**Kick-off: four-tube horizontal diffusion furnace**

Makers of power devices and sensors still run 150 mm silicon, and their old furnaces are wearing out. We will build a four-tube horizontal diffusion furnace that oxidises, dopes and anneals these wafers at atmospheric pressure. It is a premium product, 20 a year.

**Room.** It stands through a clean-room wall: at most 2.7 m long on the clean side, 6.8 m overall, 1.2 m deep without the wall bay that carries the terminal, and 2.8 m high. The floor takes 3,200 kg. There are aisles at front and rear.

**Work.** Each tube takes 125 wafers to SEMI M1 at up to 1,100 °C, within 1 °C along the batch. Nothing that enters may rub on the tube. Full insertion takes under 90 s, and a caught hand may feel no more than 150 N. Open wafers stand in filtered air of at least 0.35 m/s. Operators should reach every wafer carrier at 1.7 m or lower.

**House connections.** 400 V three-phase, 125 A. Nitrogen, oxygen and hydrogen at 2 bar on 1/4 inch face seals. Water at 20 °C, up to 40 L/min, returned below 35 °C. Compressed air at 5 bar. Exhausts 100 mm square and 150 mm round.

**Safety.** Steam is made from hydrogen and oxygen. Hydrogen must stop on a leak, lost flame, failed exhaust, open door or emergency stop, and must never be in excess.

**Upkeep.** Air filters are changed without disturbing the loading gear. Tubes and heaters come out without parting the cabinets.

**Our shop.** We are a frame and sheet-metal fabricator with a machine shop. At this volume moulds and large press dies don't pay; one small tool might. The few fitters need work that can be prepared on benches.

## Design

**What the brief fixes**

Five 25-wafer boats of 143 mm make a batch 715 mm long. The hard cases are a loaded arm reaching into a hot tube, a tube that grows while both its ends stay connected, and hydrogen in a closed cabinet.

**1. Four tubes in one column, three cabinets in line**

Load station, furnace and gas cabinet are 2,440, 2,210 and 1,400 mm long. Two tubes beside two would add a 419 mm pitch to the 1,090 mm depth: 1,509 mm, over the 1,200 allowed. So the tubes stack, with axes at 708, 1,127, 1,546 and 1,965 mm.

The heaters set the pitch. An end plate and its foot take 395 mm and the rail below takes 20, so 419 leaves 4 mm.

The price is reach. The top paddle's floor is at 1,881 mm. Only 30 mm is free between the deck and the lowest track's hangers, so lowering the stack can't bring it to 1,700. A loose platform, 200 mm high, makes up for most of it.

**2. Air from behind, not from above**

Ceiling air would wash three loaders before it met the lowest boat. Four H14 filters behind the loaders serve every level alike. Their openings give 4 × 1.014 × 0.770 = 3.12 m², and 0.45 m/s needs about 5,060 m³/h from two blowers in the base.

The filters are screwed on from the rear plenum. Their 1,126 × 892 mm flanges pass a 1,140 × 1,100 mm hatch, so the tracks stay put.

**3. A cantilever paddle on a screw**

A carrier that slides or rolls inside the tube rubs it. A one-piece silicon carbide paddle stays clear: its lowest corner runs 95.6 mm from the axis in a bore of 108.5 mm radius, which leaves 12.9 mm before sag. Two bolts about a cross pin set its pitch.

The paddle is ordered for 7 kg. Five full boats weigh about 6 kg, and a paddle rated at 5 kg would stop at four boats, 100 wafers. At 7 kg the load bends the shank at its holder's mouth with 69 N × 1.20 m = 82 N·m, and paddle and baffles add about 37. These 119 N·m make 22 MPa, where silicon carbide bears 100 and more. With a modulus of 240 GPa the tip sags by 1.7 mm from the round shank, 0.6 from the square and 1.1 from the blade: 3.4 mm.

The stroke is 1,850 mm, after which the tip stands 46 mm clear of the door plate. At 25 mm/s this takes 74 s.

A belt on a 40 mm pulley needs 100 N × 0.020 m = 2.0 N·m, more than the size 23 motor's 1.9. A ball screw of 20 mm lead needs 100 × 0.020 / 2π = 0.32 N·m. Its safety coupling slips at 0.35 N·m, which is 110 N at the door.

Each carriage has two rail blocks 215 mm apart. A 7 kg load at mid-heater loads them with a couple of 68.7 N × 1.50 m / 0.215 m = 479 N; the weight of paddle and head comes on top.

**4. A door that finds its own seat**

A ground quartz disc of 240 mm closes the 227 mm tube. It rocks on one screw tip. Two springs press it with about 34 N after 6 mm of overtravel, and 12 mm of further give remains. A steel disc outside covers the scavenger, which draws off spent gas at the mouth.

**5. Tube and heater**

The tube is silicon carbide, because quartz creeps near the top of the range. A bead holds its mouth end, so growth goes toward the gas side: 2,068 mm × 4.4 × 10⁻⁶/K × 1,000 K ≈ 9 mm.

One 8 mm FeCrAl wire makes 72 turns at 20 mm pitch. Taps divide it into zones of 240, 960 and 240 mm, so the middle zone is longer than the batch. Its 48 turns are 39.8 m or 1.15 Ω, and 100 A gives 11.5 kW. The transformers supply 3, 12 and 3 kVA.

The light phase moves on from tube to tube. The worst line carries 94.8 A of heating and 26 A of controls, 121 A before the transformers' losses.

**6. A torch that follows the tube**

A fixed torch would load its quartz joints as the tube grows. Each torch stands on a short profile rail with 11 mm of travel: 9 for growth and 1 to spare at each end.

Its water jacket is a turned liner under two dimpled half skins. One small tool presses both halves, 160 a year.

**7. Hydrogen by permission**

A hard-wired safeguard opens a tube's hydrogen valve only with a hot igniter and at least 6 L/min of oxygen, and locks out if no flame is seen within 5 s. An orifice limits hydrogen to 10 L/min. The ratio is at most 1.67, below the 2 that burns all the oxygen.

Leak, exhaust, torch water and cabinet door contacts lie in one chain. If it opens, the shutoff closes and purge nitrogen flows. The emergency buttons act through the furnace's safety relay, which drops this chain's relay too.

**Making, at 20 a year**

- Frames: sawn S235 box tube, mostly 40 mm wide; walls of 2.5 to 4 mm in drilled and tapped members, 2 mm in plain ones. Welded and enamelled.
- Skins, doors and covers: DC01 sheet, laser cut and folded; the perforated base covers are punched.
- Deck, track covers, filter trims and the furnace's face toward the loaders: polished 304.
- Wetted exhaust and gas pipes: polished 316L.
- Track beds: a 6063 extrusion, since four 2,350 mm beds a machine should repay a simple die; seats and holes are then milled.
- Carriages, nut brackets and paddle clamps: 6061, milled or turned.
- Quartz: cut, ground and flame worked. Boats and baffles: fired silicon carbide.
- Insulation: vacuum-formed fibre cylinders, cut and milled.
- Bought: tubes, paddles, filters, fans, screws and rails, switchgear, transformers, cooler, valves, flow controllers, the platform and the water returns' tee.

**Assembly**

1. Plug weld the nut bars into the filter posts; weld, tap and enamel the frames; fit the feet.
2. Fit transformers, power plates, cooler and roof fans.
3. Build the heaters on a bench and slide them in from the front.
4. Push in source blocks from the gas side and tubes through the scavengers.
5. Fit the gas lines in the gas cabinet and join it; fit torches and controllers.
6. Join the load station; hang the bench-built tracks and cover them.
7. Run in each head with its door and paddle, and bolt it to its carriage.
8. Fit filters, deck, column, panels and doors; set down the platform; wire, leak test and profile.

**Check against the brief**

- Clean-side length 2.7 m: met, 2,444 mm.
- Overall length 6.8 m: met, 6,088 mm over the end button.
- Depth 1.2 m: met, 1,090 mm from stop guard to the load station's rear feet.
- Height 2.8 m: met, 2,650 mm at the wall bay and 2,526 mm over the roof fans.
- Mass 3,200 kg: to be weighed. The estimate from like machines is 2,475 kg dry; added up piece by piece, it comes to about 2,850 kg with wiring.
- 125 wafers a tube: met by calculation. Five boats fit the zone, and each weighs about 1.2 kg full, so 6 kg stands against the paddle's 7 kg rating.
- 1,100 °C: rated to 1,250 °C; to be tested.
- 1 °C along the batch: to be tested.
- Oxidising, doping, annealing: each tube has a torch and a bubbler; to be tested.
- No rubbing: 12.9 mm as drawn, and 12.9 − 3.4 = 9.5 mm after the paddle's calculated sag; the give of holder, carriage and guide must still be worked out, and sag under load measured.
- Insertion under 90 s: met, 74 s.
- Hand force 150 N: not shown yet. The steady push is 110 N; the coupling's scatter and the blow of the moving masses must be added, and the whole measured at the door.
- Air 0.35 m/s: designed for 0.45; to be tested.
- Reach 1.7 m: open at the top tube. From the platform its boats' feet are at 1,881 − 200 = 1,681 mm, but their rims at 1,768; from the floor that tube is out of reach. The buyer must say which counts and whether a platform will do; for the rims it must be 270 mm high. The slip-proof platform measures 1,000 × 450 mm and takes up 480 mm of the front aisle. It is loose, as the depth limit leaves it only 1,200 − 1,090 = 110 mm, and open below, as the blowers' grilles begin 138 mm above the floor.
- 125 A supply: not shown. Every zone at full power takes 121 A, and the transformers' losses must be added. If they use up the last 4 A, the controllers must stagger the ramps.
- Gas, air and exhaust connections: met, with 1/4 inch face seals and exhausts 100 mm square and 150 mm round. The wafer wands also need house vacuum, which the brief doesn't list; the buyer must be asked for it.
- Water: 30 L/min through the cooler and 4 through the jackets. At 25 kW the cooler's water rises 25,000 / (0.5 × 4,186) = 12 K, to 32 °C. Holding four tubes is estimated at 24 kW, so the margin is thin; to be tested while ramping. A torch burning 10 L/min of hydrogen releases about 1.8 kW. If its 1 L/min of water took all of it, that water would rise 26 K, to 46 °C, so by itself the jackets' return may miss the limit. A tee therefore comes loose in the box. Behind the machine it joins this return to the cooler's, ahead of the house's connection but after the switch that proves the cooler's flow: (30 × 32 + 4 × 46) / 34 = 34 °C, still a thin margin, to be tested with all torches lit and the heaters ramping. If it fails, the cooler can take the 6 L/min still free. The cooler's wide hose is led down to the tee, which sits close to the gas cabinet's grommet: 4 L/min in the jackets' 4 mm bore lose about 0.8 bar a metre.
- Hydrogen safety: provided in the circuits, except for the tubes' own doors. Their limit sensors report only to the loader controller, so a contact for each must join its tube's hydrogen permit. Every link is to be tested. The shutoff lies ahead of hand valve and regulator, since behind them it couldn't stop a leak at either. It is welded to the inlet pipe inside the cabinet, where exhaust and detector catch its own leaks. A leak ahead of it, as at the house's joint outside, only the house can stop, so the buyer must be asked for a valve there that this chain also shuts.
- Filters: met. Tubes and heaters: open, as a heater leaves only after its tube. A tube comes out only with its loader's head and cross pin off, and its bead then clears the carriage by just 2.5 mm, and the fibre rope behind the bead by 0.5 mm. Tolerances can use that up, so the carriage's seat must sit lower or come off too. Heaters, 1,806 mm long, leave through a 1,870 mm bay once the mullion is off and the tube and source block are drawn.
- Cost: not costed, nor is it shown that both tools pay, press tool and extrusion die; the brief hopes for one.

Other trade-offs: the carriage's tongue has 2 mm under the track cover's lip, and sag may take 0.8 of it. That is why each track's covers have twelve screws.

design.py (build123d, millimetres) builds the pieces and their assembly, and ends with product, the parts list, where each made piece names the folder of its shop programs. Its other words: bodies: what moves as one, the first standing still; joins: how the copies of a body hold; joints: a tree, each at 0 in the pose drawn; stops: copies that meet at the end of a range; couples: gears, screws, belts and cables; followers: pushed along until they touch; springs: their two ends; order: each copy with the way it comes from, and how far; show: about six seconds of the product at work; stands: false if it is held, hung or bolted down; mounted: what a wall, door or bench holds; yearly: how many are made in a year; spec: the ratings, loads, sizes and flows of such a product; drives: what moves each axis; tools: tool points with their payload; harnesses: wires and cables with their ends, holds and runs, cut to length. Part 1 of 10:

FILE: design.py
"""Four-tube horizontal diffusion furnace for 150 mm wafers: load station, furnace cabinet and gas cabinet in line along x."""

import math
from contextlib import contextmanager
from functools import cache

from build123d import *


# ---------------------------------------------------------------- sizes: all modules
LEVELS, LEVEL_PITCH, LOWEST_AXIS, AXIS_Y = 4, 419, 708, 340
AXES = [LOWEST_AXIS + k * LEVEL_PITCH for k in range(LEVELS)]
DEPTH = 980
BOX, RAIL_H, BOX_WALL = 40, 50, 3  # frame tube
FOOT_H, FOOT_PLATE_T, FOOT_THREAD = 6, 16, 16
FOOT_PLATE_W, FOOT_IN, FOOT_PAD_D, FOOT_PAD_H, FOOT_L, FOOT_HEX_L, FOOT_NUT_H = 70, 28, 50, 18, 105, 12, 14.8
ANCHOR_IN, ANCHOR_HOLE, EYE_HOLE, EYE_YS = 56, 13.5, 17.5, (2 * BOX, DEPTH - 2 * BOX)  # floor anchors M12 and eye bolts M16
SILL_TOP = FOOT_H + RAIL_H
DECK_Z, CEILING_Z = 456, 2243  # top of the deck rails, underside of the heads
DECK_RAIL_Z, FRAME_TOP = DECK_Z - RAIL_H, CEILING_Z + BOX
REAR_Y, INNER_DEPTH = DEPTH - BOX, DEPTH - 2 * BOX
SKIN, SHEET, PLATE, TAPPED_PLATE = 1.5, 2, 3, 4
PLENUM_SKIN, LIGHT_WALL = 1, 2  # the plenum's duct sheet; tubes that have no threads
SOFT_BEND = 3  # inside radius of the long folds of hoods and mullions
INSET = 6  # welded skins lie this far behind the tubes' faces
TIE_ZS = (250, 2250)  # plates that join the modules at the rear
CLEAR = {3: 3.4, 4: 4.5, 5: 5.5, 6: 6.6, 8: 9}
WIDE = {4: 5.5, 5: 7}  # for screws that stand far apart
PITCHES = {3: 0.5, 4: 0.7, 5: 0.8, 6: 1, 8: 1.25, 16: 2}
FINE_PITCH, HOSE_HOLE, GROMMET_HOLE, CABLE_EXIT, EARTH_PILOT = 1.5, 12, 30, 50, 16
GROMMETS = {  # hole, bore, panel
    "Small grommet": (HOSE_HOLE, 9, SHEET), "Grommet": (GROMMET_HOLE, 24, SHEET), "Plate grommet": (GROMMET_HOLE, 24, TAPPED_PLATE), "Large grommet": (CABLE_EXIT, 44, TAPPED_PLATE),
}

# ---------------------------------------------------------------- sizes: load station
STATION_L = 2440
MIDDLE, STATION_SPAN = STATION_L / 2, STATION_L - 2 * BOX
BAY = 915  # between stiles; also a cabinet door's opening
BAY_PITCH = BAY + BOX
COVER_XS = [MIDDLE - BAY_PITCH / 2, MIDDLE + BAY_PITCH / 2]
COVER_W, COVER_H, COVER_Z, COVER_SCREW = 918, 382, 230, 184
COVER_TAB_X, COVER_TAB_W, COVER_TAB_HOLE = 400, 6, 8  # two tabs seat each cover in the sill
GRILLE_SPOTS, GRILLE_W, GRILLE_H, GRILLE_PITCH, GRILLE_HOLE = [(-254, 12), (254, 12)], 272, 207, 8, 6
PULL_W, PULL_H, PULL_UP = 110, 37, 67  # cut-out
PREFILTER_W, PREFILTER_H, PREFILTER_D = 880, 344, 20
SMALL_PANEL_W, SMALL_PANEL_SCREW, PLUG_D, PLUG_Z = 216, 98, 14, 90
SERVICE_X, DRIVE_PANEL_X = 144, STATION_L - 144
SERVICE_W, SERVICE_H, SERVICE_Z = 194, 300, 250
FUSES, FUSE_SPOTS, LAMP_SPOT = ("Fuse holder", "Outlet fuse holder"), [(-73, 131), (73, 131)], (0, 104)
ROCKER_SPOTS, ROCKER_CUT = [(-36, 44), (36, 44)], (22, 44)
OUTLET_SPOTS, OUTLET_CUT = [(-36, -66), (36, -66)], (40, 76)
SIDE_PANEL_W, SIDE_PANEL_Y, SIDE_SCREW = 570, 320, 265
NOSING_W, NOSING_H, NOSING_SCREW_Z = 42, 36, 440
NOSING_SCREW_XS = [MIDDLE + 291 * k for k in range(-4, 5)]
DECK_W, DECK_GAP = 1176, 24
DECK_XS = [MIDDLE + s * (DECK_W + DECK_GAP) / 2 for s in (-1, 1)]
DECK_BEARER_XS = [600 * k for k in range(5)]
STATION_FLOOR = 51
FILTER_Y, FILTER_BOX, FILTER_POST_W, FILTER_WALL = 600, 60, 100, 4
FILTER_BAY_W, FILTER_BAY_H, FILTER_MID_Z = 1090, 836, 1357
FILTER_PLAY = 3  # of the cells in their welded bays
FILTER_W, FILTER_H = FILTER_BAY_W - 2 * FILTER_PLAY, FILTER_BAY_H - 2 * FILTER_PLAY
FILTER_LAP_X, FILTER_LAP_Z, FILTER_FLANGE_T, FILTER_GASKET, FILTER_SCREW_IN, FILTER_SCREW_L = 21, 31, 3, 3, 20, 16  # each cell's flange lies behind its seat
FILTER_SCREW_XS, FILTER_BACK = (-380, 0, 380), FILTER_BOX + SHEET + FILTER_GASKET + FILTER_FLANGE_T
FILTER_SCREWS = [(x, z) for x in FILTER_SCREW_XS for z in (-FILTER_BAY_H / 2 - FILTER_SCREW_IN, FILTER_BAY_H / 2 + FILTER_SCREW_IN)]
HATCH_BAY, HATCH_BAY_H, HATCH_RIM, HATCH_GASKET_W, HATCH_GASKET_T, HATCH_GAP = 1140, 1100, 28, 24, 6, 4  # the cells are changed through the plenum's back
FILTER_XS = [MIDDLE + s * (FILTER_BAY_W + FILTER_BOX) / 2 for s in (-1, 1)]
FILTER_ZS = [FILTER_MID_Z + s * (FILTER_BAY_H + FILTER_BOX) / 2 for s in (-1, 1)]
FILTER_LOW, FILTER_HIGH = FILTER_ZS[0] - FILTER_BAY_H / 2, FILTER_ZS[1] + FILTER_BAY_H / 2
TRIM_W, TRIM_H, TRIM_BORDER = 1114, 870, 50
TRIM_SCREW_XS, TRIM_SCREW_IN = (-510, 510), 10
TRIM_SCREWS = [(x, s * (FILTER_BAY_H / 2 + TRIM_SCREW_IN)) for x in TRIM_SCREW_XS for s in (-1, 1)]
GUARD_SCREWS, GUARD_HEAD_HOLE = [(x, z) for x in (-535, 535) for z in (-129, 129)], 12  # each cell's face guard; the heads show through the trim
BLOWER_Z, BLOWER_HOLE, BLOWER_PLATE, BLOWER_SCREW = 232, 300, 336, 150
JUNCTION_W, JUNCTION_H, FAN_LEAD = 80, 40, 137
CEILING_Y, LIGHT_W, LIGHT_D, LIGHT_Y, LIGHT_LAP = 20, 1135, 410, 273, 10
FLUTES, FLUTE_PITCH, FLUTE_D, FLUTE_DEEP = 88, 12.7, 20, 1.2
LIGHT_XS = [MIDDLE + s * (LIGHT_W + 30) / 2 for s in (-1, 1)]
HOOD_W, HOOD_D, HOOD_H, HOOD_Y, HOOD_HOLE_D, HOOD_HOLE_SPOT = 1199, 632, 67, 334, 40, (106, -40)
HOOD_XS, HOOD_SCREW_XS, HOOD_SCREW_UP, LAMP_L, LAMP_SCREW, LAMP_THREAD_L = [MIDDLE - 600, MIDDLE + 600], (-540, 0, 540), 52, 960, 400, 12
PANE_T, PANE_W, PANE_STRIP, PANE_SCREWS = 6, FILTER_Y - BOX - 4, 24, (-220, 220)
PANE_H, PANE_Y = CEILING_Z - DECK_Z, (BOX + FILTER_Y) / 2
COLUMN_W, COLUMN_H, COLUMN_D, COLUMN_Z = 218, 1210, 100, 1069
COLUMN_X = BOX + COLUMN_W / 2
KEYPAD_W, KEYPAD_H, KEYPAD_X, KEYPAD_ZS, KEYPAD_SCREW = 151, 146, 154, (900, 1095, 1385, 1580), (67, 65)
KEY_SPOTS, KEY_CUT = [(-31, -23), (3, -23), (37, -23)], (18, 12)
ALARM_SPOT, ALARM_CUT, SOUNDER_SPOT, SOUNDER_D = (37, 24), (20, 20), (-28, 24), 28
STOP_Z, STOP_HOLE, STOP_TRAVEL, EARTH_JACK_Z = 1240, 22.3, 5, 527
WAND_X, WAND_ZS, WAND_LEAN, WAND_D, WAND_CUP, CUP_WALL = 238, (822, 1312, 1512), 34, 16, 40, 1.8
MONITOR_W, MONITOR_H, MONITOR_D, MONITOR_Y, MONITOR_Z = 126, 180, 110, 283, 1912  # air flow monitor
MONITOR_SCREWS, MONITOR_BRACKET_X, MONITOR_BRACKET_T, MONITOR_CHEEK = [(30, 60), (80, -60)], 42, 4, 170
SLED_L, SLED_R, SLED_T, SLED_ARC, SLED_FLAT, SLED_SPOTS = 820, 72, 3, 52, 20, [(720, 225), (970, 400)]
DIN_W, DIN_H, DRIVE_RAIL_L, DRIVE_PLATE_Y = 35, 7.5, 190, 170  # top-hat rail EN 60715
LOADER_GEAR = {"Stepper driver": (-65, -41, -17, 7), "Drive supply": (50,)}  # along the drive rail
CONTROL_X, CONTROL_Y, CONTROL_W, CONTROL_RAIL_L, GEAR_FOOT_IN = 290, 300, 420, 400, 25  # plate behind the service panel
STATION_GEAR = {"Loader controller": (-95,), "Station terminals": (45,), "Fan controller": (101,), "Outlet breaker": (158,)}
STEP_DOWN_SPOT, STEP_DOWN_BOLTS, STEP_DOWN_H = (MIDDLE, 200), [(x, y) for x in (-70, 70) for y in (-85, 85)], 190  # the outlets' transformer, on the floor between the blowers
COLUMN_WAY, FEED_WAY, STATION_EARTH = (150, 70), (420, 331), (200, 90)  # cable ways through deck (x, y) and base end (y, z)
VACUUM_X, VACUUM_Z, MANIFOLD_T, MANIFOLD_MOUTH, MANIFOLD_PORTS = 130, 535, 20, 26, (-36, -12, 12, 36)
WAND_Y, WAND_PORTS, CUP_SLIT = COLUMN_D + SHEET + MANIFOLD_T / 2, MANIFOLD_PORTS[:3], 8  # a wand's hose leaves its cup by the slit
SPIRAL_D, SPIRAL_BORE, SPIRAL_R, SPIRAL_PITCH, SPIRAL_TURNS, SPIRAL_SIDES, SPIRAL_BEND, SPIRAL_IN = 6, 4, 25, 6.5, 20, 12, 20, 10  # 3.1 m of coiled hose lets a wand reach the farthest boat
VACUUM_WAY, VACUUM_EXIT_Z = (VACUUM_X, COLUMN_D + 24), 20
PLATFORM_W, PLATFORM_D, PLATFORM_H, PLATFORM_SPOT = 1000, 450, 200, (1600, -255)  # stands loose in the front aisle; from it the top paddle is in reach
CASES = {  # rail-mounted gear: wide, high, deep
    "Stepper driver": (22.5, 100, 115), "Drive supply": (60, 125, 115), "Loader controller": (200, 100, 75), "Station terminals": (70, 60, 60),
    "Fan controller": (36, 90, 70), "Main breaker": (105, 160, 110), "Distribution block": (85, 100, 60),
    "Tube breaker": (53, 85, 73), "Control breaker": (36, 85, 73), "Contactor": (70, 140, 157), "Thyristor unit": (120, 210, 200),
    "Control supply": (85, 125, 133), "Safety relay": (22.5, 100, 120), "Control terminals": (170, 60, 60), "Gas terminals": (170, 60, 60),
    "Torch monitor": (70, 90, 70), "Flame safeguard": (67.5, 100, 110), "Outlet breaker": (36, 85, 73), "Control contactor": (36, 85, 66),
}
POLES = {"Main breaker": 4, "Distribution block": 4, "Tube breaker": 3, "Control breaker": 2, "Contactor": 3, "Control contactor": 4, "Thyristor unit": 6}
CLAMP_PITCH = 7  # of all smaller terminals

# ---------------------------------------------------------------- sizes: partition and terminal
WALL_T, WALL_POST_W, WALL_PANEL_W, WALL_LOW, WALL_RAIL_H = 50, 75, 1100, 245, 45
WALL_H = 2650  # one bay of the partition, cut off below the ceiling
DESK_W, DESK_D, DESK_H, DESK_Y, DESK_Z, GUSSET_Y, GUSSET_H = 640, 240, 30, -783, 950, 268, 128
GUSSET_FOOT, GUSSET_SCREW_ZS = 30, (-55, -105)
WALL_PANEL_Y, WALL_PANEL_Z = -WALL_POST_W - WALL_PANEL_W, WALL_LOW + WALL_RAIL_H
WALL_INSERTS = [(DESK_Y + s * GUSSET_Y - GUSSET_FOOT / 2 - WALL_PANEL_Y, DESK_Z + z - WALL_PANEL_Z) for s in (-1, 1) for z in GUSSET_SCREW_ZS]
TERMINAL_SPOT, KEYBOARD_SPOT = (2380, -790), (2283, -755)
WAND_OFF, WAND_GRIP = 22, (90, 130)  # from the wall to its wand's axis; where the clip holds it
WALL_WAND, HOSE_R, HOSE_WAY = (STATION_L - WAND_OFF, -WALL_POST_W / 2, 315), 14, [(10, -95), (-90, -65), (-265, -135), (-265, -210), (-170, -245)]
HOSE_TURNS, HOSE_BEND, HOSE_TAIL = 46, 45, [(44, -102, -4), (104, -20, -10)]
SCREEN_W, SCREEN_H, SCREEN_UP = 314, 236, 214
TERMINAL_LEAD = (-70, 120)  # on the terminal's back

# ---------------------------------------------------------------- sizes: loader track (from its left end, front lip and underside)
STROKE, SLIP_TORQUE, LOADER_FORCE, LOADER_PEAK = 1850, 0.35, 100, 110  # the coupling slips at so many N m, so that the closing door can't crush a hand
TRACK_X, TRACK_Y, TRACK_DROP = 45, 400, 182
TRACK_L, TRACK_W, TRACK_H = STATION_L - 2 * TRACK_X, 188, 82
SLOT_LOW, SLOT_HIGH, LIP_TOP, SLOPE_W, COVER_SEAM = 8, 26, 44, 70, 1800
COVER_BEND = 12  # soft folds, which keep their polish
BED_FRONT, BED_FLOOR, BED_FRONT_T, BED_FRONT_H, BED_REAR_T = 70, 10, 12, 43, 8
TRACK_SCREW_IN, TRACK_SCREW_L, TRACK_SCREW_ROWS = 60, 8, [(0, 210, 9), (COVER_SEAM, 215, 3)]  # start, pitch and count: the screws hold the covers' lips clear of the carriage
TRACK_COVER_SCREWS = [start + TRACK_SCREW_IN + k * pitch for start, pitch, count in TRACK_SCREW_ROWS for k in range(count)]
PAN_SCREW_XS, PAN_SCREW_Y = (100, 1100, 2200), 110
HANGER_XS, HANGER_W, HANGER_BOLTS, HANGER_LEDGE = (60, MIDDLE, STATION_L - 60), 90, (-24, 64), 18
HANGER_T, HANGER_PAD, HANGER_RELIEF = 10, 34, 2
NUT_BAR_W, NUT_BAR_T, NUT_BAR_END, NUT_BAR_WAY = 44, 6, 10, 32
PLUG_WELD_D, PLUG_WELD_UP = 12, -2  # one behind each hanger, ground flush
CABLE_WAY, CABLE_UP, CABLE_EXIT_Z = 22, 30, 130  # motor cables run down the left filter post
LAMP_WAY_Z, MONITOR_WAY_Z = 330, 1960  # the lamps' cable runs up the right one
GUIDE_X, GUIDE_L, GUIDE_UP, GUIDE_PITCH = 125, 2160, 22, 60
GUIDE_W, GUIDE_SEAT = 15, 2  # the rail lies in a milled seat
GUIDE_HOLES = [30 + GUIDE_PITCH * k for k in range(36)]
GUIDE_SCREW_SEAT, GUIDE_SCREW_L = 9.7, 16
BLOCK_L, BLOCK_W, BLOCK_H, BLOCK_HOLES, BLOCK_XS = 61.4, 34, 28, 13, (2025, 2240)
CARRIAGE_X, CARRIAGE_T, SEAT_L, SEAT_FRONT, SEAT_TOP = sum(BLOCK_XS) / 2, 12, 155, -110, 56
CARRIAGE_BACK, CLAMP_BOLT, CLAMP_BOLT_UP = BED_FRONT - BLOCK_H, 45, 34
CARRIAGE_LOW, SEAT_BACK, TONGUE_LOW, TONGUE_HIGH = 4, -4, SLOT_LOW + 4, SLOT_HIGH - 2
PITCH_PIN_D, PITCH_PIN_L, PITCH_GAP = 8, 40, 2  # the clamp rocks on a pin between its two bolts, which set the paddle's pitch
PITCH_PIN_SPOT = (0, AXIS_Y - TRACK_Y, SEAT_TOP + PITCH_GAP / 2)
SCREW_Y, SCREW_UP, SCREW_X, SCREW_L, SCREW_LEAD = 130, BED_FLOOR + 28, 355, 1925, 20
NUT_BRACKET_T, NUT_BORE, NUT_ARM_UP, NUT_ARM_SCREW, MOTOR_BORE = 30, 39.1, 50.5, 8, 38.2
NUT_HOLES = [(25 * math.cos(math.radians(a)), 25 * math.sin(math.radians(a))) for a in (30, 150, 210, 330)]
SUPPORT_XS, SUPPORT_HOLE, SUPPORT_EAR = (SCREW_X - 16, SCREW_X + SCREW_L + 4.5), 27, 38
SUPPORT_HOLES = [[(x, y) for x in xs for y in (-SUPPORT_HOLE, SUPPORT_HOLE)] for xs in ((-7.5, 7.5), (0,))]  # BK15: four on 54 x 15; BF15: two on 54
COUPLING_X, MOTOR_X, MOTOR_PLATE_T, MOTOR_HOLES, MOTOR_PLATE_SCREWS = SCREW_X - 86, SCREW_X - 97, 10, 23.57, (24, 56)  # NEMA 23
FIXED_SUPPORT_L, FREE_SUPPORT_L, BUFFER_D, BUFFER_BORE, BUFFER_L = 27, 20, 40, 26, 12.5  # the ball nut ends its travel on a buffer ring at each support
LIMIT_OUT, LIMIT_L, LIMIT_PROUD, LIMIT_UP = 18, 26, 3, 36  # each sensor sees the leading block 1.7 before the end of travel, when the tube door is seated
LIMIT_XS = (BLOCK_XS[0] - STROKE - LIMIT_OUT, BLOCK_XS[1] + LIMIT_OUT)
LOOP_Y, LOOP_TRAY_X, LOOP_TRAY_L, LOOP_TRAY_W, LOOP_TRAY_H = 140, 100, 1400, 40, 14
LOOP_CLIP_X, LOOP_PLUG_X, LOOP_D, LOOP_R, CLIP_UP = 1280, 1440, 16, 55, 11
SOCKET_SCREWS, SOCKET_SEAT, SOCKET_SCREW_L = [(-10, 0), (10, 0)], 16, 20
LOOP_SCREW_XS = [LOOP_CLIP_X] + [LOOP_PLUG_X + x for x, _ in SOCKET_SCREWS]

# ---------------------------------------------------------------- sizes: loader head (x as in the product, y and z from the tube's axis)
SHANK_DROP, CLAMP_D, CLAMP_X, CLAMP_L, CAP_T, CAP_THREAD = 68, 120, 2112, 220, 12, 56
CLAMP_FLAT, CLAMP_SET_XS, CLAMP_PIN_X = TRACK_DROP - SEAT_TOP - PITCH_GAP - SHANK_DROP, (50, 140), TRACK_X + CARRIAGE_X - CLAMP_X
CLAMP_STEPS, CLAMP_NECK, CLAMP_SCREW_L = [(162, CLAMP_D), (182, 108), (198, 94), (CLAMP_L, 72)], (6, 110), 40  # where each step ends, and its diameter
HOLDER_D, HOLDER_BORE, HOLDER_X, HOLDER_L = 50.8, 45.3, 2126, 354
SLIDE_BORE = 51
COLLET_SLIT, COLLET_L = 8, 154  # the holder's end inside the clamp
SHRINK_WALL, SLEEVE_TIGHT, LEAD_IN_L, LEAD_IN = 0.55, 0.04, 4, 1  # the sleeved shank slips into the honed holder with 0.2 of play
COLLAR_X, COLLAR_T, DOOR_ROD_Y, DOOR_ROD_D, DOOR_ROD_L = 2338, 14, 45, 8, 70
SKIRT_D, SKIRT_BORE, SKIRT_L, HUB_STEP_D, HUB_STEP_L = 112, 104, 22, 76, 14
PROBE_UP, PROBE_D, PROBE_TAIL, PROBE_OUTLET, DOOR_GLAND_L = 34, 8, 135, (-34, 22, 0), 40
EAR_W, EAR_FOOT, EAR_HOLES, ARM_H, ARM_W = 36, 40, [(y, z) for y in (-8, 8) for z in (54, 74)], 20, 30
ARM_Y, ARM_TOP = TRACK_Y + LOOP_Y - AXIS_Y, SHANK_DROP - TRACK_DROP + TRACK_H + SHEET + 2 * LOOP_R  # where the conduit's moving end is clipped
ARM_CLIP_X = ARM_W - PLATE - 11
HUB_X, HUB_FLANGE_T, HUB_D, HUB_END = 2402, 10, 64, 2535
DOOR_D, DOOR_T, DOOR_GIVE = 295, 6, 12  # the door gives more than the hot tube grows
DOOR_SPRING_L = HUB_X - COLLAR_X - COLLAR_T
SPRING_D, SPRING_WIRE, SPRING_COILS, SPRING_FREE = 11, 1, 16, 82  # 17 N each as fitted
DOOR_OVERTRAVEL = DOOR_ROD_L - DOOR_SPRING_L - COLLAR_T
QUARTZ_DOOR_D, QUARTZ_DOOR_T, SLEEVE_D, SLEEVE_L, SLEEVE_BORE = 240, 7.8, 55, 52, 46
TRUNNION_X, TRUNNION_HOLE, QUARTZ_PROBE_HOLE = 17, 5, 12  # the quartz door rocks by 1 degree on a screw's tip, and so finds its seat
SLEEVE_VENT_D, SLEEVE_VENT_X = 10, 41  # gas that creeps along the shank leaves here, into the scavenger
DOOR_VENT_D, DOOR_VENT_SPOT = 16, (80, 20)  # spent gas leaves here, beside the exhaust stub
SHANK_D, SHANK_WALL, SHANK_X, SHANK_SQUARE_X, BLADE_X, BLADE_L, BLADE_FLOOR = 44, 5, 2123, 2780, 3160, 1070, -84  # the shank butts on the clamp's cap
BAFFLE_X, BAFFLE_D, BAFFLE_T, BAFFLE_UP, BAFFLE_PITCH, BAFFLES = 2800, 174, 4, 60, 55, 3
WAFER_D, WAFER_T, WAFER_FLAT, WAFER_PITCH, WAFERS, BOAT_L, WAFER_UP = 150, 0.675, 57.5, 4.76, 25, 143, 81  # SEMI M1
WAFER_PLAY = 1

# ---------------------------------------------------------------- sizes: furnace cabinet
FURNACE_X, SCAVENGER_BAY, HEATER_BAY = STATION_L, 220, 2 * BAY + BOX
BAY_X = FURNACE_X + SCAVENGER_BAY + 2 * BOX
HEATER_X, FURNACE_END = BAY_X + HEATER_BAY / 2, BAY_X + HEATER_BAY + BOX
FURNACE_COVER_XS = [HEATER_X - BAY_PITCH / 2, HEATER_X + BAY_PITCH / 2]
FACE_SEAM_Y, FACE_REAR_Y, FACE_HOLE, FACE_POST_YS = 135, 598, 290, (115, 560)
PORT_W, PORT_H, PORT_D, PORT_HOLE, PORT_SCREW = 356, 336, 12, 270, (147, 140)
PORT_SHOULDER_D, PORT_THREAD_L = 5, 6
CAN_D, CAN_L, STUB_D, STUB_X, DUCT_W, DUCT_Y, DUCT_Z, DUCT_L = 305, 256, 50.8, 150, 100, 800, 620, 1780
DAMPER_W, DAMPER_L, DAMPER_SCREW, DAMPER_SLIT, GAUGE_CUT = 47, 104, 68, 2.5, (68, 68)
GAUGE_Z, TERMINAL_WAY = (AXES[1] + AXES[2]) / 2, (2515, 960)
STUB_TAP_Y, STUB_TAP_HOLE, STUB_TAP_L, GAUGE_PORTS = 620, 6, 22, [(x, 12) for x in (-21, -7, 7, 21)]  # each stub is tapped ahead of its damper
TUBE_D, TUBE_BORE, TUBE_X, TUBE_PLAY, TUBE_WAY = 227, 217, 2560, 2, 239
TUBE_BEAD_D, TUBE_BEAD_L, ROPE_D = 247, 10, 12
ROPE_X = FURNACE_X + CAN_L - ROPE_D
SLEEVE_X, SLEEVE_SEAT = TUBE_X - QUARTZ_DOOR_T - SLEEVE_L, SLEEVE_D + 0.6
HEATER_D, HEATER_L, HEATER_BORE, HEATER_FOOT, HEATER_SCREW = 380, 1800, 282, 199, (20, 172)  # passes between the hinges of the open doors
HEATER_LEG = HEATER_FOOT + TUBE_PLAY  # the tube lies in the bottom of its end blocks
HEATER_END_W, HEATER_GROWTH, SLING_HOLE, SLING_Y, SLING_UP = 424, 5, 25, 175, 160
SHELL_T, LINING_T = 1, 19
INSULATION_D = HEATER_D - 2 * SHELL_T
LINING_D, VESTIBULE_BORE, VESTIBULE_RIM, END_BLOCK_D, END_BLOCK_L = HEATER_BORE + 2 * LINING_T, 245, 125, 280, 75
SOURCE_BLOCK_D, SOURCE_BLOCK_L, SOURCE_SEAT_L, SOURCE_NECK, CONE_STEPS, CONE_STEP_L, CONE_STEP_D = END_BLOCK_D - 0.5, 158, 90, 50, 6, 10, 26  # its steps follow the tube's cone as it lies when hot
HEATER_RAIL_W, HEATER_RAIL_H, HEATER_RAIL_WALL, HEATER_RAIL_LAP = 100, 20, 2.5, 30
TRAY_L, TRAY_W, TRAY_Y, RUNG_PITCH, RUNG_W, LACING_Y, LACING_D = HEATER_BAY + 2 * (HEATER_RAIL_LAP - HEATER_RAIL_W), 180, 790, 120, 20, 70, 10
COIL_R, COIL_WIRE, COIL_PITCH, END_TURNS, MIDDLE_TURNS, SPACER_ROWS, SPACER_L = 132, 8, 20, 12, 48, 6, 1470
VESTIBULE_L = (HEATER_L - SPACER_L) / 2
ZONE_HALF, COIL_HALF = MIDDLE_TURNS * COIL_PITCH / 2, (MIDDLE_TURNS / 2 + END_TURNS) * COIL_PITCH
TAP_XS, TAP_D, TAP_L, SPIKE_XS, SPIKE_D = (-COIL_HALF, -ZONE_HALF, ZONE_HALF, COIL_HALF), 16, 150, (-600, 0, 600), 6
COIL_TURNS, COIL_TAIL = MIDDLE_TURNS + 2 * END_TURNS, 6  # one length of wire, which runs so many degrees past the end taps; only the taps are welded on
TAP_FORK, TAP_SEAT, TAP_THREAD_L, TAP_WAY, LUG_T = 4.5, 0.05 - COIL_WIRE / 2, 20, 46, 2
COIL_SLANT = math.degrees(math.atan(COIL_PITCH / (2 * math.pi * COIL_R)))
TAP_BOARD_Y, TAP_BOARD_T, TAP_BOARD_H, TAP_BOARD_TENON = 194, 8, 60, 30
SPIKE_BAR_T, SPIKE_WAY = 8, 14
FURNACE_FLOOR_TOP, FURNACE_ROOF_TOP, FLOOR_LAP = SILL_TOP + TAPPED_PLATE, FRAME_TOP + TAPPED_PLATE, 12
TRANSFORMER_XS, TRANSFORMER_Y, TRANSFORMER_BOLTS = [x + s * 215 for x in FURNACE_COVER_XS for s in (-1, 1)], 700, [(-150, -135), (150, 135)]
POWER_W, POWER_H, POWER_Y, POWER_FOOT, POWER_SCREW, POWER_RAIL_L, POWER_RAIL_UP = 860, 320, 300, 40, 410, 780, 190
POWER_LIP, POWER_CHEEK, CHEEK_FOOT, CHEEK_SCREW_Y = 30, 60, 30, 44  # the plate is a box, open to the rear, that stands on three feet
POWER_FEET = [(x, y) for x in (-POWER_SCREW, POWER_SCREW) for y in (-POWER_FOOT / 2, CHEEK_SCREW_Y)]
BREAKER_SCREWS, BREAKER_EAR_T, BREAKER_SCREW_L = [(x, y) for x in (-35, 35) for y in (-88, 88)], 5, 12
TUBE_GEAR = {"Tube breaker": (-335, 335), "Contactor": (-265, 265), "Thyristor unit": (-160, 160)}  # along each power rail
ISOLATOR_X, ISOLATOR_D, ISOLATOR_DROP, LINE_DROP = -45, 64, FURNACE_FLOOR_TOP + POWER_RAIL_UP - COVER_Z, 55
SHARED_GEAR = [{"Control supply": (-55,), "Safety relay": (2,), "Control breaker": (35,), "Control contactor": (76,)}, {"Main breaker": (ISOLATOR_X,), "Distribution block": (53,)}]
TERMINALS_SPOT, MAINS_Z, MAINS_THREAD, GLAND_PLATE_W = (FURNACE_COVER_XS[0], 150), 150, 50, 140
FURNACE_EARTH, EARTH_BAR_SPOT, EARTH_BAR_L, EARTH_BAR_H, EARTH_CLAMP_PITCH = (HEATER_X - 110, 490), (HEATER_X - 330, 430), 180, 24, 18
TROUGH_L, TROUGH_W, TROUGH_H, POWER_TROUGH_UP, CONTROL_TROUGH_Y, TROUGH_SCREW = 1680, 60, 14, 40, 75, 18
TROUGH_SCREWS = [(x - HEATER_X, TROUGH_SCREW) for x in FURNACE_COVER_XS]
SENSOR_IN, SENSOR_OFF, SENSOR_L = 13, 80, 60  # door sensors: behind the cabinet's face, beside the mullion
REAR_PANEL_W, REAR_PANEL_XS, REAR_PANEL_SCREW = 870, (-500, 500), 400
REAR_PANEL_SCREW_XS = [x + s * REAR_PANEL_SCREW for x in REAR_PANEL_XS for s in (-1, 1)]
FURNACE_STOP, SERVICE_LOOP = (2610, 955), 70  # an instrument is drawn out to the front on its loop of cable, and unplugged there
ZONE_CONTROL_PITCH, ZONE_CONTROL_CUT, LIMIT_CONTROL_UP, LIMIT_CONTROL_CUT, INSTRUMENT_D = 64, (45, 92), 100, (45, 45), 80
COOLER_L, COOLER_W, COOLER_H, COOLER_SCREW, FAN_DECK_SCREW = 1600, 500, 150, (700, 265), (780, 235)
COOLER_STUBS, COOLER_STUB_D, COOLER_STUB_BORE, COOLER_STUB_END, FLOW_SWITCH_L = [(COOLER_L / 2 - 20, z) for z in (25, 72)], 28, 25, COOLER_W / 2 + 80, 90
PAN_T, DRIP_W, DRIP_H, DRIP_Z, DRIP_HANG, DRIP_BEND = 1, COOLER_W + 20, 25, 2185, 80, 6  # the tray under the cooler
DRAIN_D, DRAIN_BORE, DRAIN_L, DRAIN_SPOT, DRAIN_WAY, DRIP_SWITCH_SPOT, LEAK_SWITCH_H = 16, 13, 30, (BAY_X + 110, 700), (2670, 2060), (BAY_X + 40, 620), 20
ROOF_FAN_XS, ROOF_FAN_HOLE, ROOF_FAN_SCREW, ROOF_WAY = (-400, 400), 256, 120, (2520, 580)
THERMOSTAT_SPOT, THERMOSTAT_L = (BAY_X + 130, 790), 30  # under the roof, where the warm air turns in to the cooler
MULLION_D, MULLION_WING, END_WING_L, MIDDLE_WING_L, MULLION_TAB, DOOR_GAP, DOOR_LINER_T = 20, 14, 50, 260, 50, 3, 12
DOOR_DEPTH, DOOR_BEND = MULLION_D - SHEET, 2
DOOR_SWING, SWING_TO_WALL = 178, 100  # a door folds back onto its neighbour, unless it meets the cleanroom wall
DOOR_Z, DOOR_H, HINGE_L, KNUCKLES, HINGE_OUT, LATCH_IN = (DECK_Z + CEILING_Z) / 2, PANE_H - 2 * DOOR_GAP, 1700, 17, 5, 30
LATCH_SQUARE, LATCH_SCREW_L = 8, 8

# ---------------------------------------------------------------- sizes: gas cabinet (torch: x from the neck cover, y and z from the tube's axis)
GAS_X, GAS_L = FURNACE_END, 1400
GAS_SPAN, GAS_MULLION_X = GAS_L - 2 * BOX, GAS_X + BOX + BAY
NARROW_BAY = GAS_SPAN - BAY_PITCH
WINDOW_W, WINDOW_H, WINDOW_LAP, WINDOW_T, WINDOW_SEAL, WINDOW_FRAME = 400, 1500, 15, 6, 1, 32
WINDOW_SCREWS = [(s * (WINDOW_W / 2 + WINDOW_LAP + 5), y) for s in (-1, 1) for y in (-600, 0, 600)]
DOOR_SEAL_T, DOOR_SEAL_DEPTHS = 4, (4, 8.5)  # on the rims of the gas doors, in front of their sensors
GAS_WALL_X = GAS_X + INSET + SHEET
NECK_X = GAS_WALL_X + SHEET
SHELF_DROP, SHELF_H, SHELF_L = 215, 40, GAS_L - 2 * (INSET + SHEET)
SHELF_WAY_PITCH, SHELF_WAY_Y, SHELF_WAY_L, SHELF_WAY_W, SHELF_WAY_R = 260, REAR_Y - 60, 200, 50, 10  # windows for exhaust air
LOOM_WAY_X, LOOM_WAY_L = -1.5 * SHELF_WAY_PITCH, SHELF_WAY_PITCH + SHELF_WAY_L  # and a long one for hoses and cables
NECK_COVER_D, NECK_RING_BORE, NECK_RING_T, NECK_D, BALL_X, BALL_D = 320, 296, 6, 28, 92, 35  # ball joint 35/25
NECK_SCREWS = [(0, -154), (0, 154)]
SMALL_BALL_X, SMALL_BALL_D, SMALL_NECK_D, SIDE_PORT_X = 147, 28, 19, 122  # ball joint 28/15
JACKET_X, JACKET_L, JACKET_D, TORCH_D, TAIL_D, TAIL_END = 176, 286, 130, 100, 20, 524
QUILT_T, QUILT_XS, QUILT_LAP, QUILT_GAP, WATER_SPIGOT = 1.2, (27, 259), 3, 0.1, 10  # the pressed skin, in two halves
TAIL_BALL_D, TAIL_BALL_FACE, TAIL_NECK_D, TAIL_BORE = 19, 7, 13, 9  # ball joint 19/9, which passes through igniter and cage
BULB_END, THROAT_D, THROAT_XS, CHAMBER_PAD_X, CHAMBER_PAD_L = 424, 35, (433, 478), 190, 20
IGNITER_X, IGNITER_L, NOZZLE_X = 435, 40, 450  # the nozzle lies in the igniter, and the flame crosses the sensor's view
IGNITER_PLAY = 1  # of the flame-worked throat in the fired sleeve
COLD_TAIL_D, COLD_TAIL_END, COLD_TAILS = 10, 545, [(0, 32), (32, 0)]  # the igniter's leads, its thermocouple
DIMPLE_ROWS, DIMPLE_TURN, DIMPLE_PITCH, DIMPLE_R, DIMPLE_DEEP, DIMPLE_BLEND = range(-5, 6), 12.4, 27, 23, 4, 6
DIMPLE_STEPS, FLAME_DIMPLE = (-3.5, -1.5, 0.5, 2.5), (-3, -3.5)  # pitches from the jacket's middle, reversed in every second row; row and step of the flame sensor
WATER_PORTS = [(226, 1), (196, -1)]  # along the jacket, above or below
CAGE_L, CAGE_D, CAGE_THREAD, CAGE_TURN, INJECTOR_L, OXYGEN_PORT = 40, 92, 116, 30, 48, (24, 0, -26)
FORK_T, FORK_RIM, FORK_LEG_W, FORK_HINGE, FORK_GRIP = 1.2, 3, 8, 5, 24  # the pinch clamps' strip; hinge under the socket, and screw under the hinge
INJECTOR_D, INJECTOR_BORE, LANCE_D, LANCE_BORE, LANCE_ROOT, NOZZLE_BORE, NOZZLE_L = 16, 11, 6.35, 4, 31, 2, 12
POST_XS, POST_Y, POST_D, POST_TOP = (188, 440), 80, 8, 88
STAGE_X, STAGE_L, STAGE_W, STAGE_TOP, STAGE_TIER, STAGE_STEP = 314, 280, 184, -133, 30, 4
STAGE_WALL, STAGE_DECK, STAGE_RIB, STAGE_POCKET_R, STAGE_TUNNEL = 6, 14, 42, 12, 72
SLIDE_L, SLIDE_W, SLIDE_RAIL_H, SLIDE_H, SLIDE_SEAT, SKIRT_GAP = 140, 37, 11, 21, 5.7, 2  # wide profile rail 21 under the torch
SLIDE_RAIL_HOLES, SLIDE_HOLES, SLIDE_FLANGE_T = [(x, y) for x in (-50, 0, 50) for y in (-11, 11)], (14.5, 30), 8
SLIDE_BLOCK_L, SLIDE_BLOCK_W, SLIDE_STOP_D, SLIDE_STOP_Y = 59, 52, 4, 22
TUBE_GROWTH = 9  # of the tube from cold to working heat, at which it is drawn
TORCH_TRAVEL = (-TUBE_GROWTH - 1, 1)
SLIDE_STOP_XS = [end + side * (SLIDE_BLOCK_L + SLIDE_STOP_D) / 2 for end, side in zip(TORCH_TRAVEL, (-1, 1))]
YOKE_T, YOKE_LOW, YOKE_HIGH, YOKE_TOP = 24, 34, 68, 76
# controller: x from its open end, y from the face that carries the boards, z from the shelf
CASE_W, CASE_D, CASE_H, CASE_X, CASE_Y = 332, 110, 247, NECK_X + 877, 157
CASE_FEET, CASE_OPENING = [(20, 50), (312, 50)], 62
CASE_TOP_HOLES, CASE_SIDE_TAPS = [(188, 86), (188, 40), (188, 20), (316, 90)], [(14, 163), (14, 86), (21, 15)]
CASE_TOP_TAPS = [(15, 16), (15, 94), (8, 37), (210, 13), (220, 64), (240, 64), (248, 29), (261, 23), (292, 9)]
VENT_COLUMNS, VENT_ROWS, VENT_PITCH, VENT_MIDDLE = 11, 5, (10, 20), (88, 56)
BOARD_T, BOARD_OFF = 1.6, 12
FRAME_RIB_W, FRAME_RIB_H = 7, 4  # the frame under the outer boards
VALVE_BOARD, LINK_BOARD, BOARD_HOLE_IN = (39, 138, 248, 105), (92, 14, 170, 116), 7  # x, z, width, height
CARD_YS, CARD_L, CARD_H, CARD_X, CARD_Z = (14, 31), 160, 200, 4, 38
CARD_CAGE_W, CARD_CAGE_XS, CARD_WEB_XS = 38, (20, 166), (58, 132)
CARD_GUIDE_W, CARD_GUIDE_T, CARD_PEG_D, CARD_PEGS = 7, 2, 4, [(x, y) for x in (30, 156) for y in CARD_YS]
BANK_X, BANK_L, BANK_H, BANK_T, BANK_ZS, PILOTS, PILOT_PITCH, BANK_HOLES = 95, 100, 24, 15, (205, 178), 8, 10.5, [(-46, 6), (46, 6)]
PILOT_XS = [(k - (PILOTS - 1) / 2) * PILOT_PITCH for k in range(PILOTS)]
PILOT_PORT, PILOT_TOP, PILOT_FITTING_L, BANK_INLET, BANK_EXHAUST, BANK_SCREW_L, BANK_FOOT = -8, 29, 12, (4, 7.5), (-6, 7.5), 32, 1
BANKS = ("Upper pilot bank", "Lower pilot bank")
WYE_SPOT, WYE_L, WYE_PORTS = (34, -27.1, 105), 42, [(0, -6), (0, 6)]
# the boards' sockets, from the lower left corner of the parts' side, and their nets from pin 1 on
COIL_PLUGS = [(BANK_X - VALVE_BOARD[0] + x, v) for v in (95, 12) for x in PILOT_XS]
VALVE_PLUGS = {"J17": (158, 95), "J18": (183, 95), "J19": (216, 95), "J20": (238, 52), "J21": (182, 18), "J22": (182, 44), "J23": (182, 70)}
LINK_PLUGS = {"J1": (161, 54), "J2": (92, 88), "J3": (122, 88), "J4": (152, 88), "J5": (96, 44)}
PROCESSOR_PLUGS, ANALOGUE_PLUGS = {"J1": (13, 152), "J2": (10, 95)}, {"J1": (13, 30), "J2": (10, 95)}
DC, BUS = ("+24V", "0V"), ("bus A", "bus B")
CONTROLLER_FEED = (*DC, *BUS, "+24V valves", "igniter relay", "hydrogen permit")
HYDROGEN_PILOT = 5  # of the lower bank, counted from 0
COIL_NETS = [("hydrogen permit" if k == PILOTS + HYDROGEN_PILOT else "+24V valves", f"coil {k + 1}") for k in range(2 * PILOTS)]
VALVE_LINK = ("valve data", "valve clock", "valve latch", "valves off")
VALVE_RIBBON = ("0V", *(f"input {k}" for k in range(1, 16)), *VALVE_LINK, *BUS, "0V", "0V", "+24V", "+24V")
LINK_RIBBON = (*(net for k in range(1, 9) for net in (f"analogue {k}", "0V")), "set 1", "set 2", "set 3", "0V")
CARD_LINK = (*DC, "0V", "SCK", "MOSI", "MISO", "select ADC", "select DAC 1", "select DAC 2")
FLOW_RIBBON = {2: "analogue {}", 5: "0V", 7: "+24V flow {}", 8: "set {}", 11: "0V", 12: "0V"}  # D-sub 15 of a flow controller
GASES, GAS_LINE_YS, REGULATOR_ZS = ("Nitrogen", "Oxygen", "Hydrogen"), (560, 660, 760), (310, 210, 110)
RISER_X, RISER_D, RISER_WALL, RISER_BEND, RISER_BRANCH, RISER_TOP = GAS_X + GAS_L - 120, 12.7, 1.2, 38, 6.4, AXES[-1] - SHELF_DROP + 30
SEAL_THREAD, SEAL_PITCH, SEAL_BORE, LINE_UP = 14.29, 1.411, 4.6, 12.7  # face seal 1/4
GASKET_D, GASKET_BORE, GASKET_T = 11.9, 5.6, 0.7
GLAND_L, GAS_FILTER_L, GAS_VALVE_L, VALVE_TOP, MFC_L, MFC_TOP, OUTLET_L, CHECK_VALVE_L = 86, 84, 71, 70, 124, 115, 45, 66
BELLOWS_X, BELLOWS_D, BELLOWS_PITCH, BELLOWS_FOLDS = 12, 9.7, 4, 12  # in each branch; it takes up 3 mm either way between riser and shelf

RISER_CLAMP_T, RISER_CLAMP_L, RISER_CLAMP_SCREW_L, RISER_CLAMP_SCREWS = 19, 35, 25, [(25, -50), (25, 50)]
PURGE_TEE_L, PURGE_TEE_UP, REED_X, REED_TOP = 30, 26, -31, 45
MFC_HOLES = [(-34.5, -9), (34.5, 9)]  # MFC foot
VALVE_X = RISER_X - GLAND_L - GASKET_T - GAS_VALVE_L / 2
MFC_X = VALVE_X - (GAS_VALVE_L + MFC_L) / 2 - GASKET_T
REGULATOR_X, REGULATOR_Y, REGULATOR_L, REGULATOR_FOOT, REGULATOR_HOLES = GAS_X + 700, 60, 94, 20, [(0, -11), (0, 11)]
REGULATOR_KNOB_D, GAUGE_D, GAUGE_SPOT, HAND_KNOB_D, REGULATOR_PANEL_XS, GAS_EARTH_X = 46, 42, (40, 40), 34, (-150, 40), -125
HAND_VALVE_X, REGULATOR_END = REGULATOR_X - (REGULATOR_L + GAS_VALVE_L) / 2 - GASKET_T, REGULATOR_X + REGULATOR_L / 2 + GASKET_T
RISER_FOOT_X = REGULATOR_END + GAS_FILTER_L
INLET_GLAND_L, INLET_D, INLET_WALL, INLET_BEND, INLET_LEG, COIL_TOP = 43, 6.35, 0.9, 19, 50, 60
INLET_X = HAND_VALVE_X - GAS_VALVE_L / 2 - GASKET_T
BULKHEAD_OUT, BULKHEAD_L, JAM_NUT_T = 24, 50, 4.8
BULKHEAD_XS = [INLET_X - (GAS_VALVE_L if gas == "Hydrogen" else INLET_GLAND_L) - INLET_LEG for gas in GASES]  # hydrogen enters by its shutoff, the others by a gland
SUPPLY_PANEL_W, SUPPLY_SEAM_SCREW, UTILITY_WAY, GAS_STOP = 500, 30, (GAS_X + 240, 120), (860, STOP_Z)  # at the rear (x, z), on the end skin (y, z)
SPILL_L, SPILL_H, SPILL_Z, SPILL_SWITCH_SPOT = GAS_SPAN - 2 * FOOT_PLATE_W - 2, 44, 10, (GAS_X + 170, 520)
BUBBLER_X, BUBBLER_Y, BUBBLER_WELL, FLASK_H, STEM_D, STEM_X = GAS_X + 1180, 250, 40, 170, 12, 28
BUBBLER_PORT_Y, BUBBLER_PORT_UP, BUBBLER_PILOT_UP, BATH_FOOT, BATH_FOOT_D = 32, 12, 62, 65, 16
DETECTOR_SPOT, DETECTOR_L, EXHAUST_SWITCH_SPOT, EXHAUST_SWITCH_L = (GAS_X + 110, 820), 75, (GAS_X + 110, 700), 55  # under the roof
VENT_STUB_D, VENT_STUB_X, VENT_STUB_Y = 150, GAS_X + 500, 760
UTILITY_YS, UTILITY_Z = {"Water supply": 860, "Water return": 740, "Air supply": 620}, 200  # manifolds on the gas wall
WATER_SWITCHES, WATER_SWITCH_TOP = [(x, 19) for x in MANIFOLD_PORTS], 55
GAS_TERMINALS_SPOT, GAS_FEED_WAY, GAS_COVER_SCREW = (300, 250), (130, 130), 500  # on the gas wall (y, z)
GAS_GEAR = {"Gas terminals": (0,), "Torch monitor": (135,), "Flame safeguard": (-122,), "Safety relay": (-170,)}
INTERLOCK_ZS = [AXES[2] - SHELF_DROP + z for z in (118, 141)]
INTERLOCK_X, INTERLOCK_Y, INTERLOCK_HOLES = CASE_X + 27, 84, [(-11.1, 5.15), (11.1, -5.15)]
SWITCH_L, SWITCH_H, SWITCH_T, SWITCH_SEAT, SWITCH_SCREW_L = 27.8, 15.9, 10.3, 8, 12  # miniature switch V3
SWITCH_POST_XS, SWITCH_POST_H, SWITCH_POST_TOP = (7, 12), 11, 18.5
INTERLOCK_PITCH, LEVER_UP = INTERLOCK_ZS[1] - INTERLOCK_ZS[0], 9  # the lever's top, pressed
STRIKER_X, STRIKER_T, FINGER_H, FINGER_TIP, FINGER_RAMP = -8, 4, 4, INTERLOCK_Y + 9, (5, 3)


# ---------------------------------------------------------------- features that many pieces share
CUT = Mode.SUBTRACT
UP, DOWN, FRONT = Rot(0, 0, 0), Rot(180, 0, 0), Rot(90, 0, 0)  # where a panel's or screw's +z looks
REAR, LEFT, RIGHT = (Rot(0, 0, a) * FRONT for a in (180, -90, 90))


def both(half):
    return (-half, half)


def corners(u, v):
    return [(a, b) for a in both(u) for b in both(v)]


def block(xs, ys, zs, mode=Mode.ADD):
    """A box between two x, two y and two z."""
    with Locations((min(xs), min(ys), min(zs))):
        Box(*(abs(b - a) for a, b in (xs, ys, zs)), align=Align.MIN, mode=mode)


def bosses(d, axis, span, spots=((0, 0),), mode=Mode.ADD):
    """Cylinders along "x", "y" or "z" over span; spots are the other two coordinates, in the order x, y, z."""
    k, turn = "xyz".index(axis), {"x": (0, 90, 0), "y": (90, 0, 0), "z": (0, 0, 0)}[axis]
    with Locations(*[(*spot[:k], sum(span) / 2, *spot[k:]) for spot in spots]):
        Cylinder(d / 2, abs(span[1] - span[0]), rotation=turn, mode=mode)


def holes(d, axis, span, spots=((0, 0),)):
    bosses(d, axis, span, spots, CUT)


def pads(w, h, zs, spots=((0, 0),), r=0, mode=Mode.ADD):
    """Rectangles about spots, extruded along z."""
    with BuildSketch(Plane.XY.offset(zs[0])) as outline:
        with Locations(*spots):
            RectangleRounded(w, h, r) if r else Rectangle(w, h)
    extrude(outline.sketch, zs[1] - zs[0], mode=mode)


def windows(w, h, zs, spots=((0, 0),), r=0):
    pads(w, h, zs, spots, r, CUT)


def turned(profile, axis=Axis.X, mode=Mode.ADD):
    """A closed profile of (along, diameter), revolved about x or z."""
    with BuildSketch(Plane.XZ) as section:
        Polygon(*[(a, d / 2) if axis == Axis.X else (d / 2, a) for a, d in profile], align=None)
    revolve(section.sketch, axis, mode=mode)


def stud(tip, shoulder, d, pitch):
    """The profile of a threaded end: chamfer, thread and relief."""
    way, root = math.copysign(1, shoulder - tip), d - 1.6 * pitch
    relief = shoulder - way * math.ceil(2 * pitch)
    return [(tip, root), (tip + 0.8 * pitch * way, d), (relief, d), (relief, root), (shoulder, root)]


def socket(mouth, floor, d):
    """The profile of a fine inside thread and its relief."""
    relief = floor - math.copysign(2 * FINE_PITCH, floor - mouth)
    return [(mouth, d), (relief, d), (relief, d + 0.4), (floor, d + 0.4)]


def profile_x(points, xs, mode=Mode.ADD):
    """A polygon of (y, z), extruded along x."""
    with BuildSketch(Plane.YZ.offset(xs[0])) as section:
        Polygon(*points, align=None)
    extrude(section.sketch, xs[1] - xs[0], dir=(1, 0, 0), mode=mode)


def hexagon(flats, plane, span, mode=Mode.ADD):
    with BuildSketch(plane.offset(span[0])) as section:
        RegularPolygon(flats / 2, 6, major_radius=False)
    extrude(section.sketch, span[1] - span[0], mode=mode)


def folded(line, t, plane, span, inside=None):
    """Sheet whose one face follows line on plane, the metal to its left, bent at an inside radius of one thickness unless given."""
    inside = inside or t
    points = [Vector(p) for p in line]
    lefts = [(b - a).normalized().rotate(Axis.Z, 90) for a, b in zip(points, points[1:])]
    inner = [p + (m + n) * (t / (1 + m.dot(n))) for p, m, n in zip(points, [lefts[0], *lefts], [*lefts, lefts[-1]])]
    heels = [(p, q) if m.cross(n).Z > 0 else (q, p) for p, q, m, n in zip(points[1:], inner[1:], lefts, lefts[1:])]  # outside and inside of each bend
    with BuildSketch(plane.offset(span[0])) as section:
        Polygon(*points, *inner[::-1], align=None)
        for bends, radius in zip(zip(*heels), (inside + t, inside)):
            fillet([v for v in section.vertices() if any((Vector(v) - p).length < 0.01 for p in bends)], radius)
    extrude(section.sketch, span[1] - span[0], dir=plane.z_dir)


def tray(w, h, depth, t, inside=None):
    """A panel about the origin, its face on z = 0, with four flanges folded to -z and relieved corners."""
    relief = inside + t + 0.25 if inside else 2.5 * t
    for plane, across, along in ((Plane.XZ, w, h), (Plane.YZ, h, w)):
        folded([(across / 2, -depth), (across / 2, 0), (-across / 2, 0), (-across / 2, -depth)], t, plane, both(along / 2 - relief), inside)


def flat_panel(w, h, t, screws=(), d=CLEAR[4]):
    """Plain sheet about the origin, its face on z = 0."""
    with BuildPart() as panel:
        pads(w, h, (-t, 0))
        if screws:
            holes(d, "z", (-t, 0), screws)
    return panel.part


def pipe(d, bore, length, axis="z"):
    with BuildPart() as tube:
        bosses(d, axis, (0, length))
        if bore:
            holes(bore, axis, (0, length))
    return tube.part


def snap_body(w, h, depth, panel):
    """What passes a w x h cut-out, with a barb on two sides behind the panel."""
    pads(w - 0.1, h - 0.1, (-depth, 0))
    profile_x([(-h / 2 - 0.5, -panel), (-h / 2 + 0.5, -panel - 4), (h / 2 - 0.5, -panel - 4), (h / 2 + 0.5, -panel)], both(w / 4))


# ---------------------------------------------------------------- screws
CAP_HEADS = {3: (5.5, 2.5), 4: (7, 3), 5: (8.5, 4), 6: (10, 5), 8: (13, 6)}  # head, key
BUTTON_HEADS = {4: (7.6, 2.2, 2.5), 5: (9.5, 2.75, 3), 6: (10.5, 3.3, 4), 8: (14, 4.4, 5)}  # head, height, key
PAN_HEADS = {3: (5.6, 2.4), 4: (8, 3.1)}


def make_cap_screw(d, length):
    head, key = CAP_HEADS[d]
    with BuildPart() as screw:
        turned([(-length, 0), (-length, d), (0, d), (0, head), (d, head), (d, 0)], Axis.Z)
        hexagon(key, Plane.XY, (d / 2, d), CUT)
    return screw.part


def make_button_screw(d, length):
    head, high, key = BUTTON_HEADS[d]
    with BuildPart() as screw:
        turned([(-length, 0), (-length, d), (0, d), (0, head), (0.4 * high, 0.9 * head), (high, 0.5 * head), (high, 0)], Axis.Z)
        hexagon(key, Plane.XY, (0.4 * high, high), CUT)
    return screw.part


def make_pan_screw(d, length):
    head, high = PAN_HEADS[d]
    with BuildPart() as screw:
        turned([(-length, 0), (-length, d), (0, d), (0, head), (0.45 * high, head), (high, 0.6 * head), (high, 0)], Axis.Z)
        windows(0.5 * head, 0.2 * d, (high / 2, high))
        windows(0.2 * d, 0.5 * head, (high / 2, high))
    return screw.part


def own_screws(screw, spots, z, facing=UP):
    """The screws that mount a bought unit are drawn with it"""
    with Locations(*[Pos(u, v, z) * facing for u, v in spots]):
        add(screw)


def make_nut(d, flats, high):
    with BuildPart() as nut:
        hexagon(flats, Plane.XY, (0, high))
        holes(d, "z", (0, high))
    return nut.part
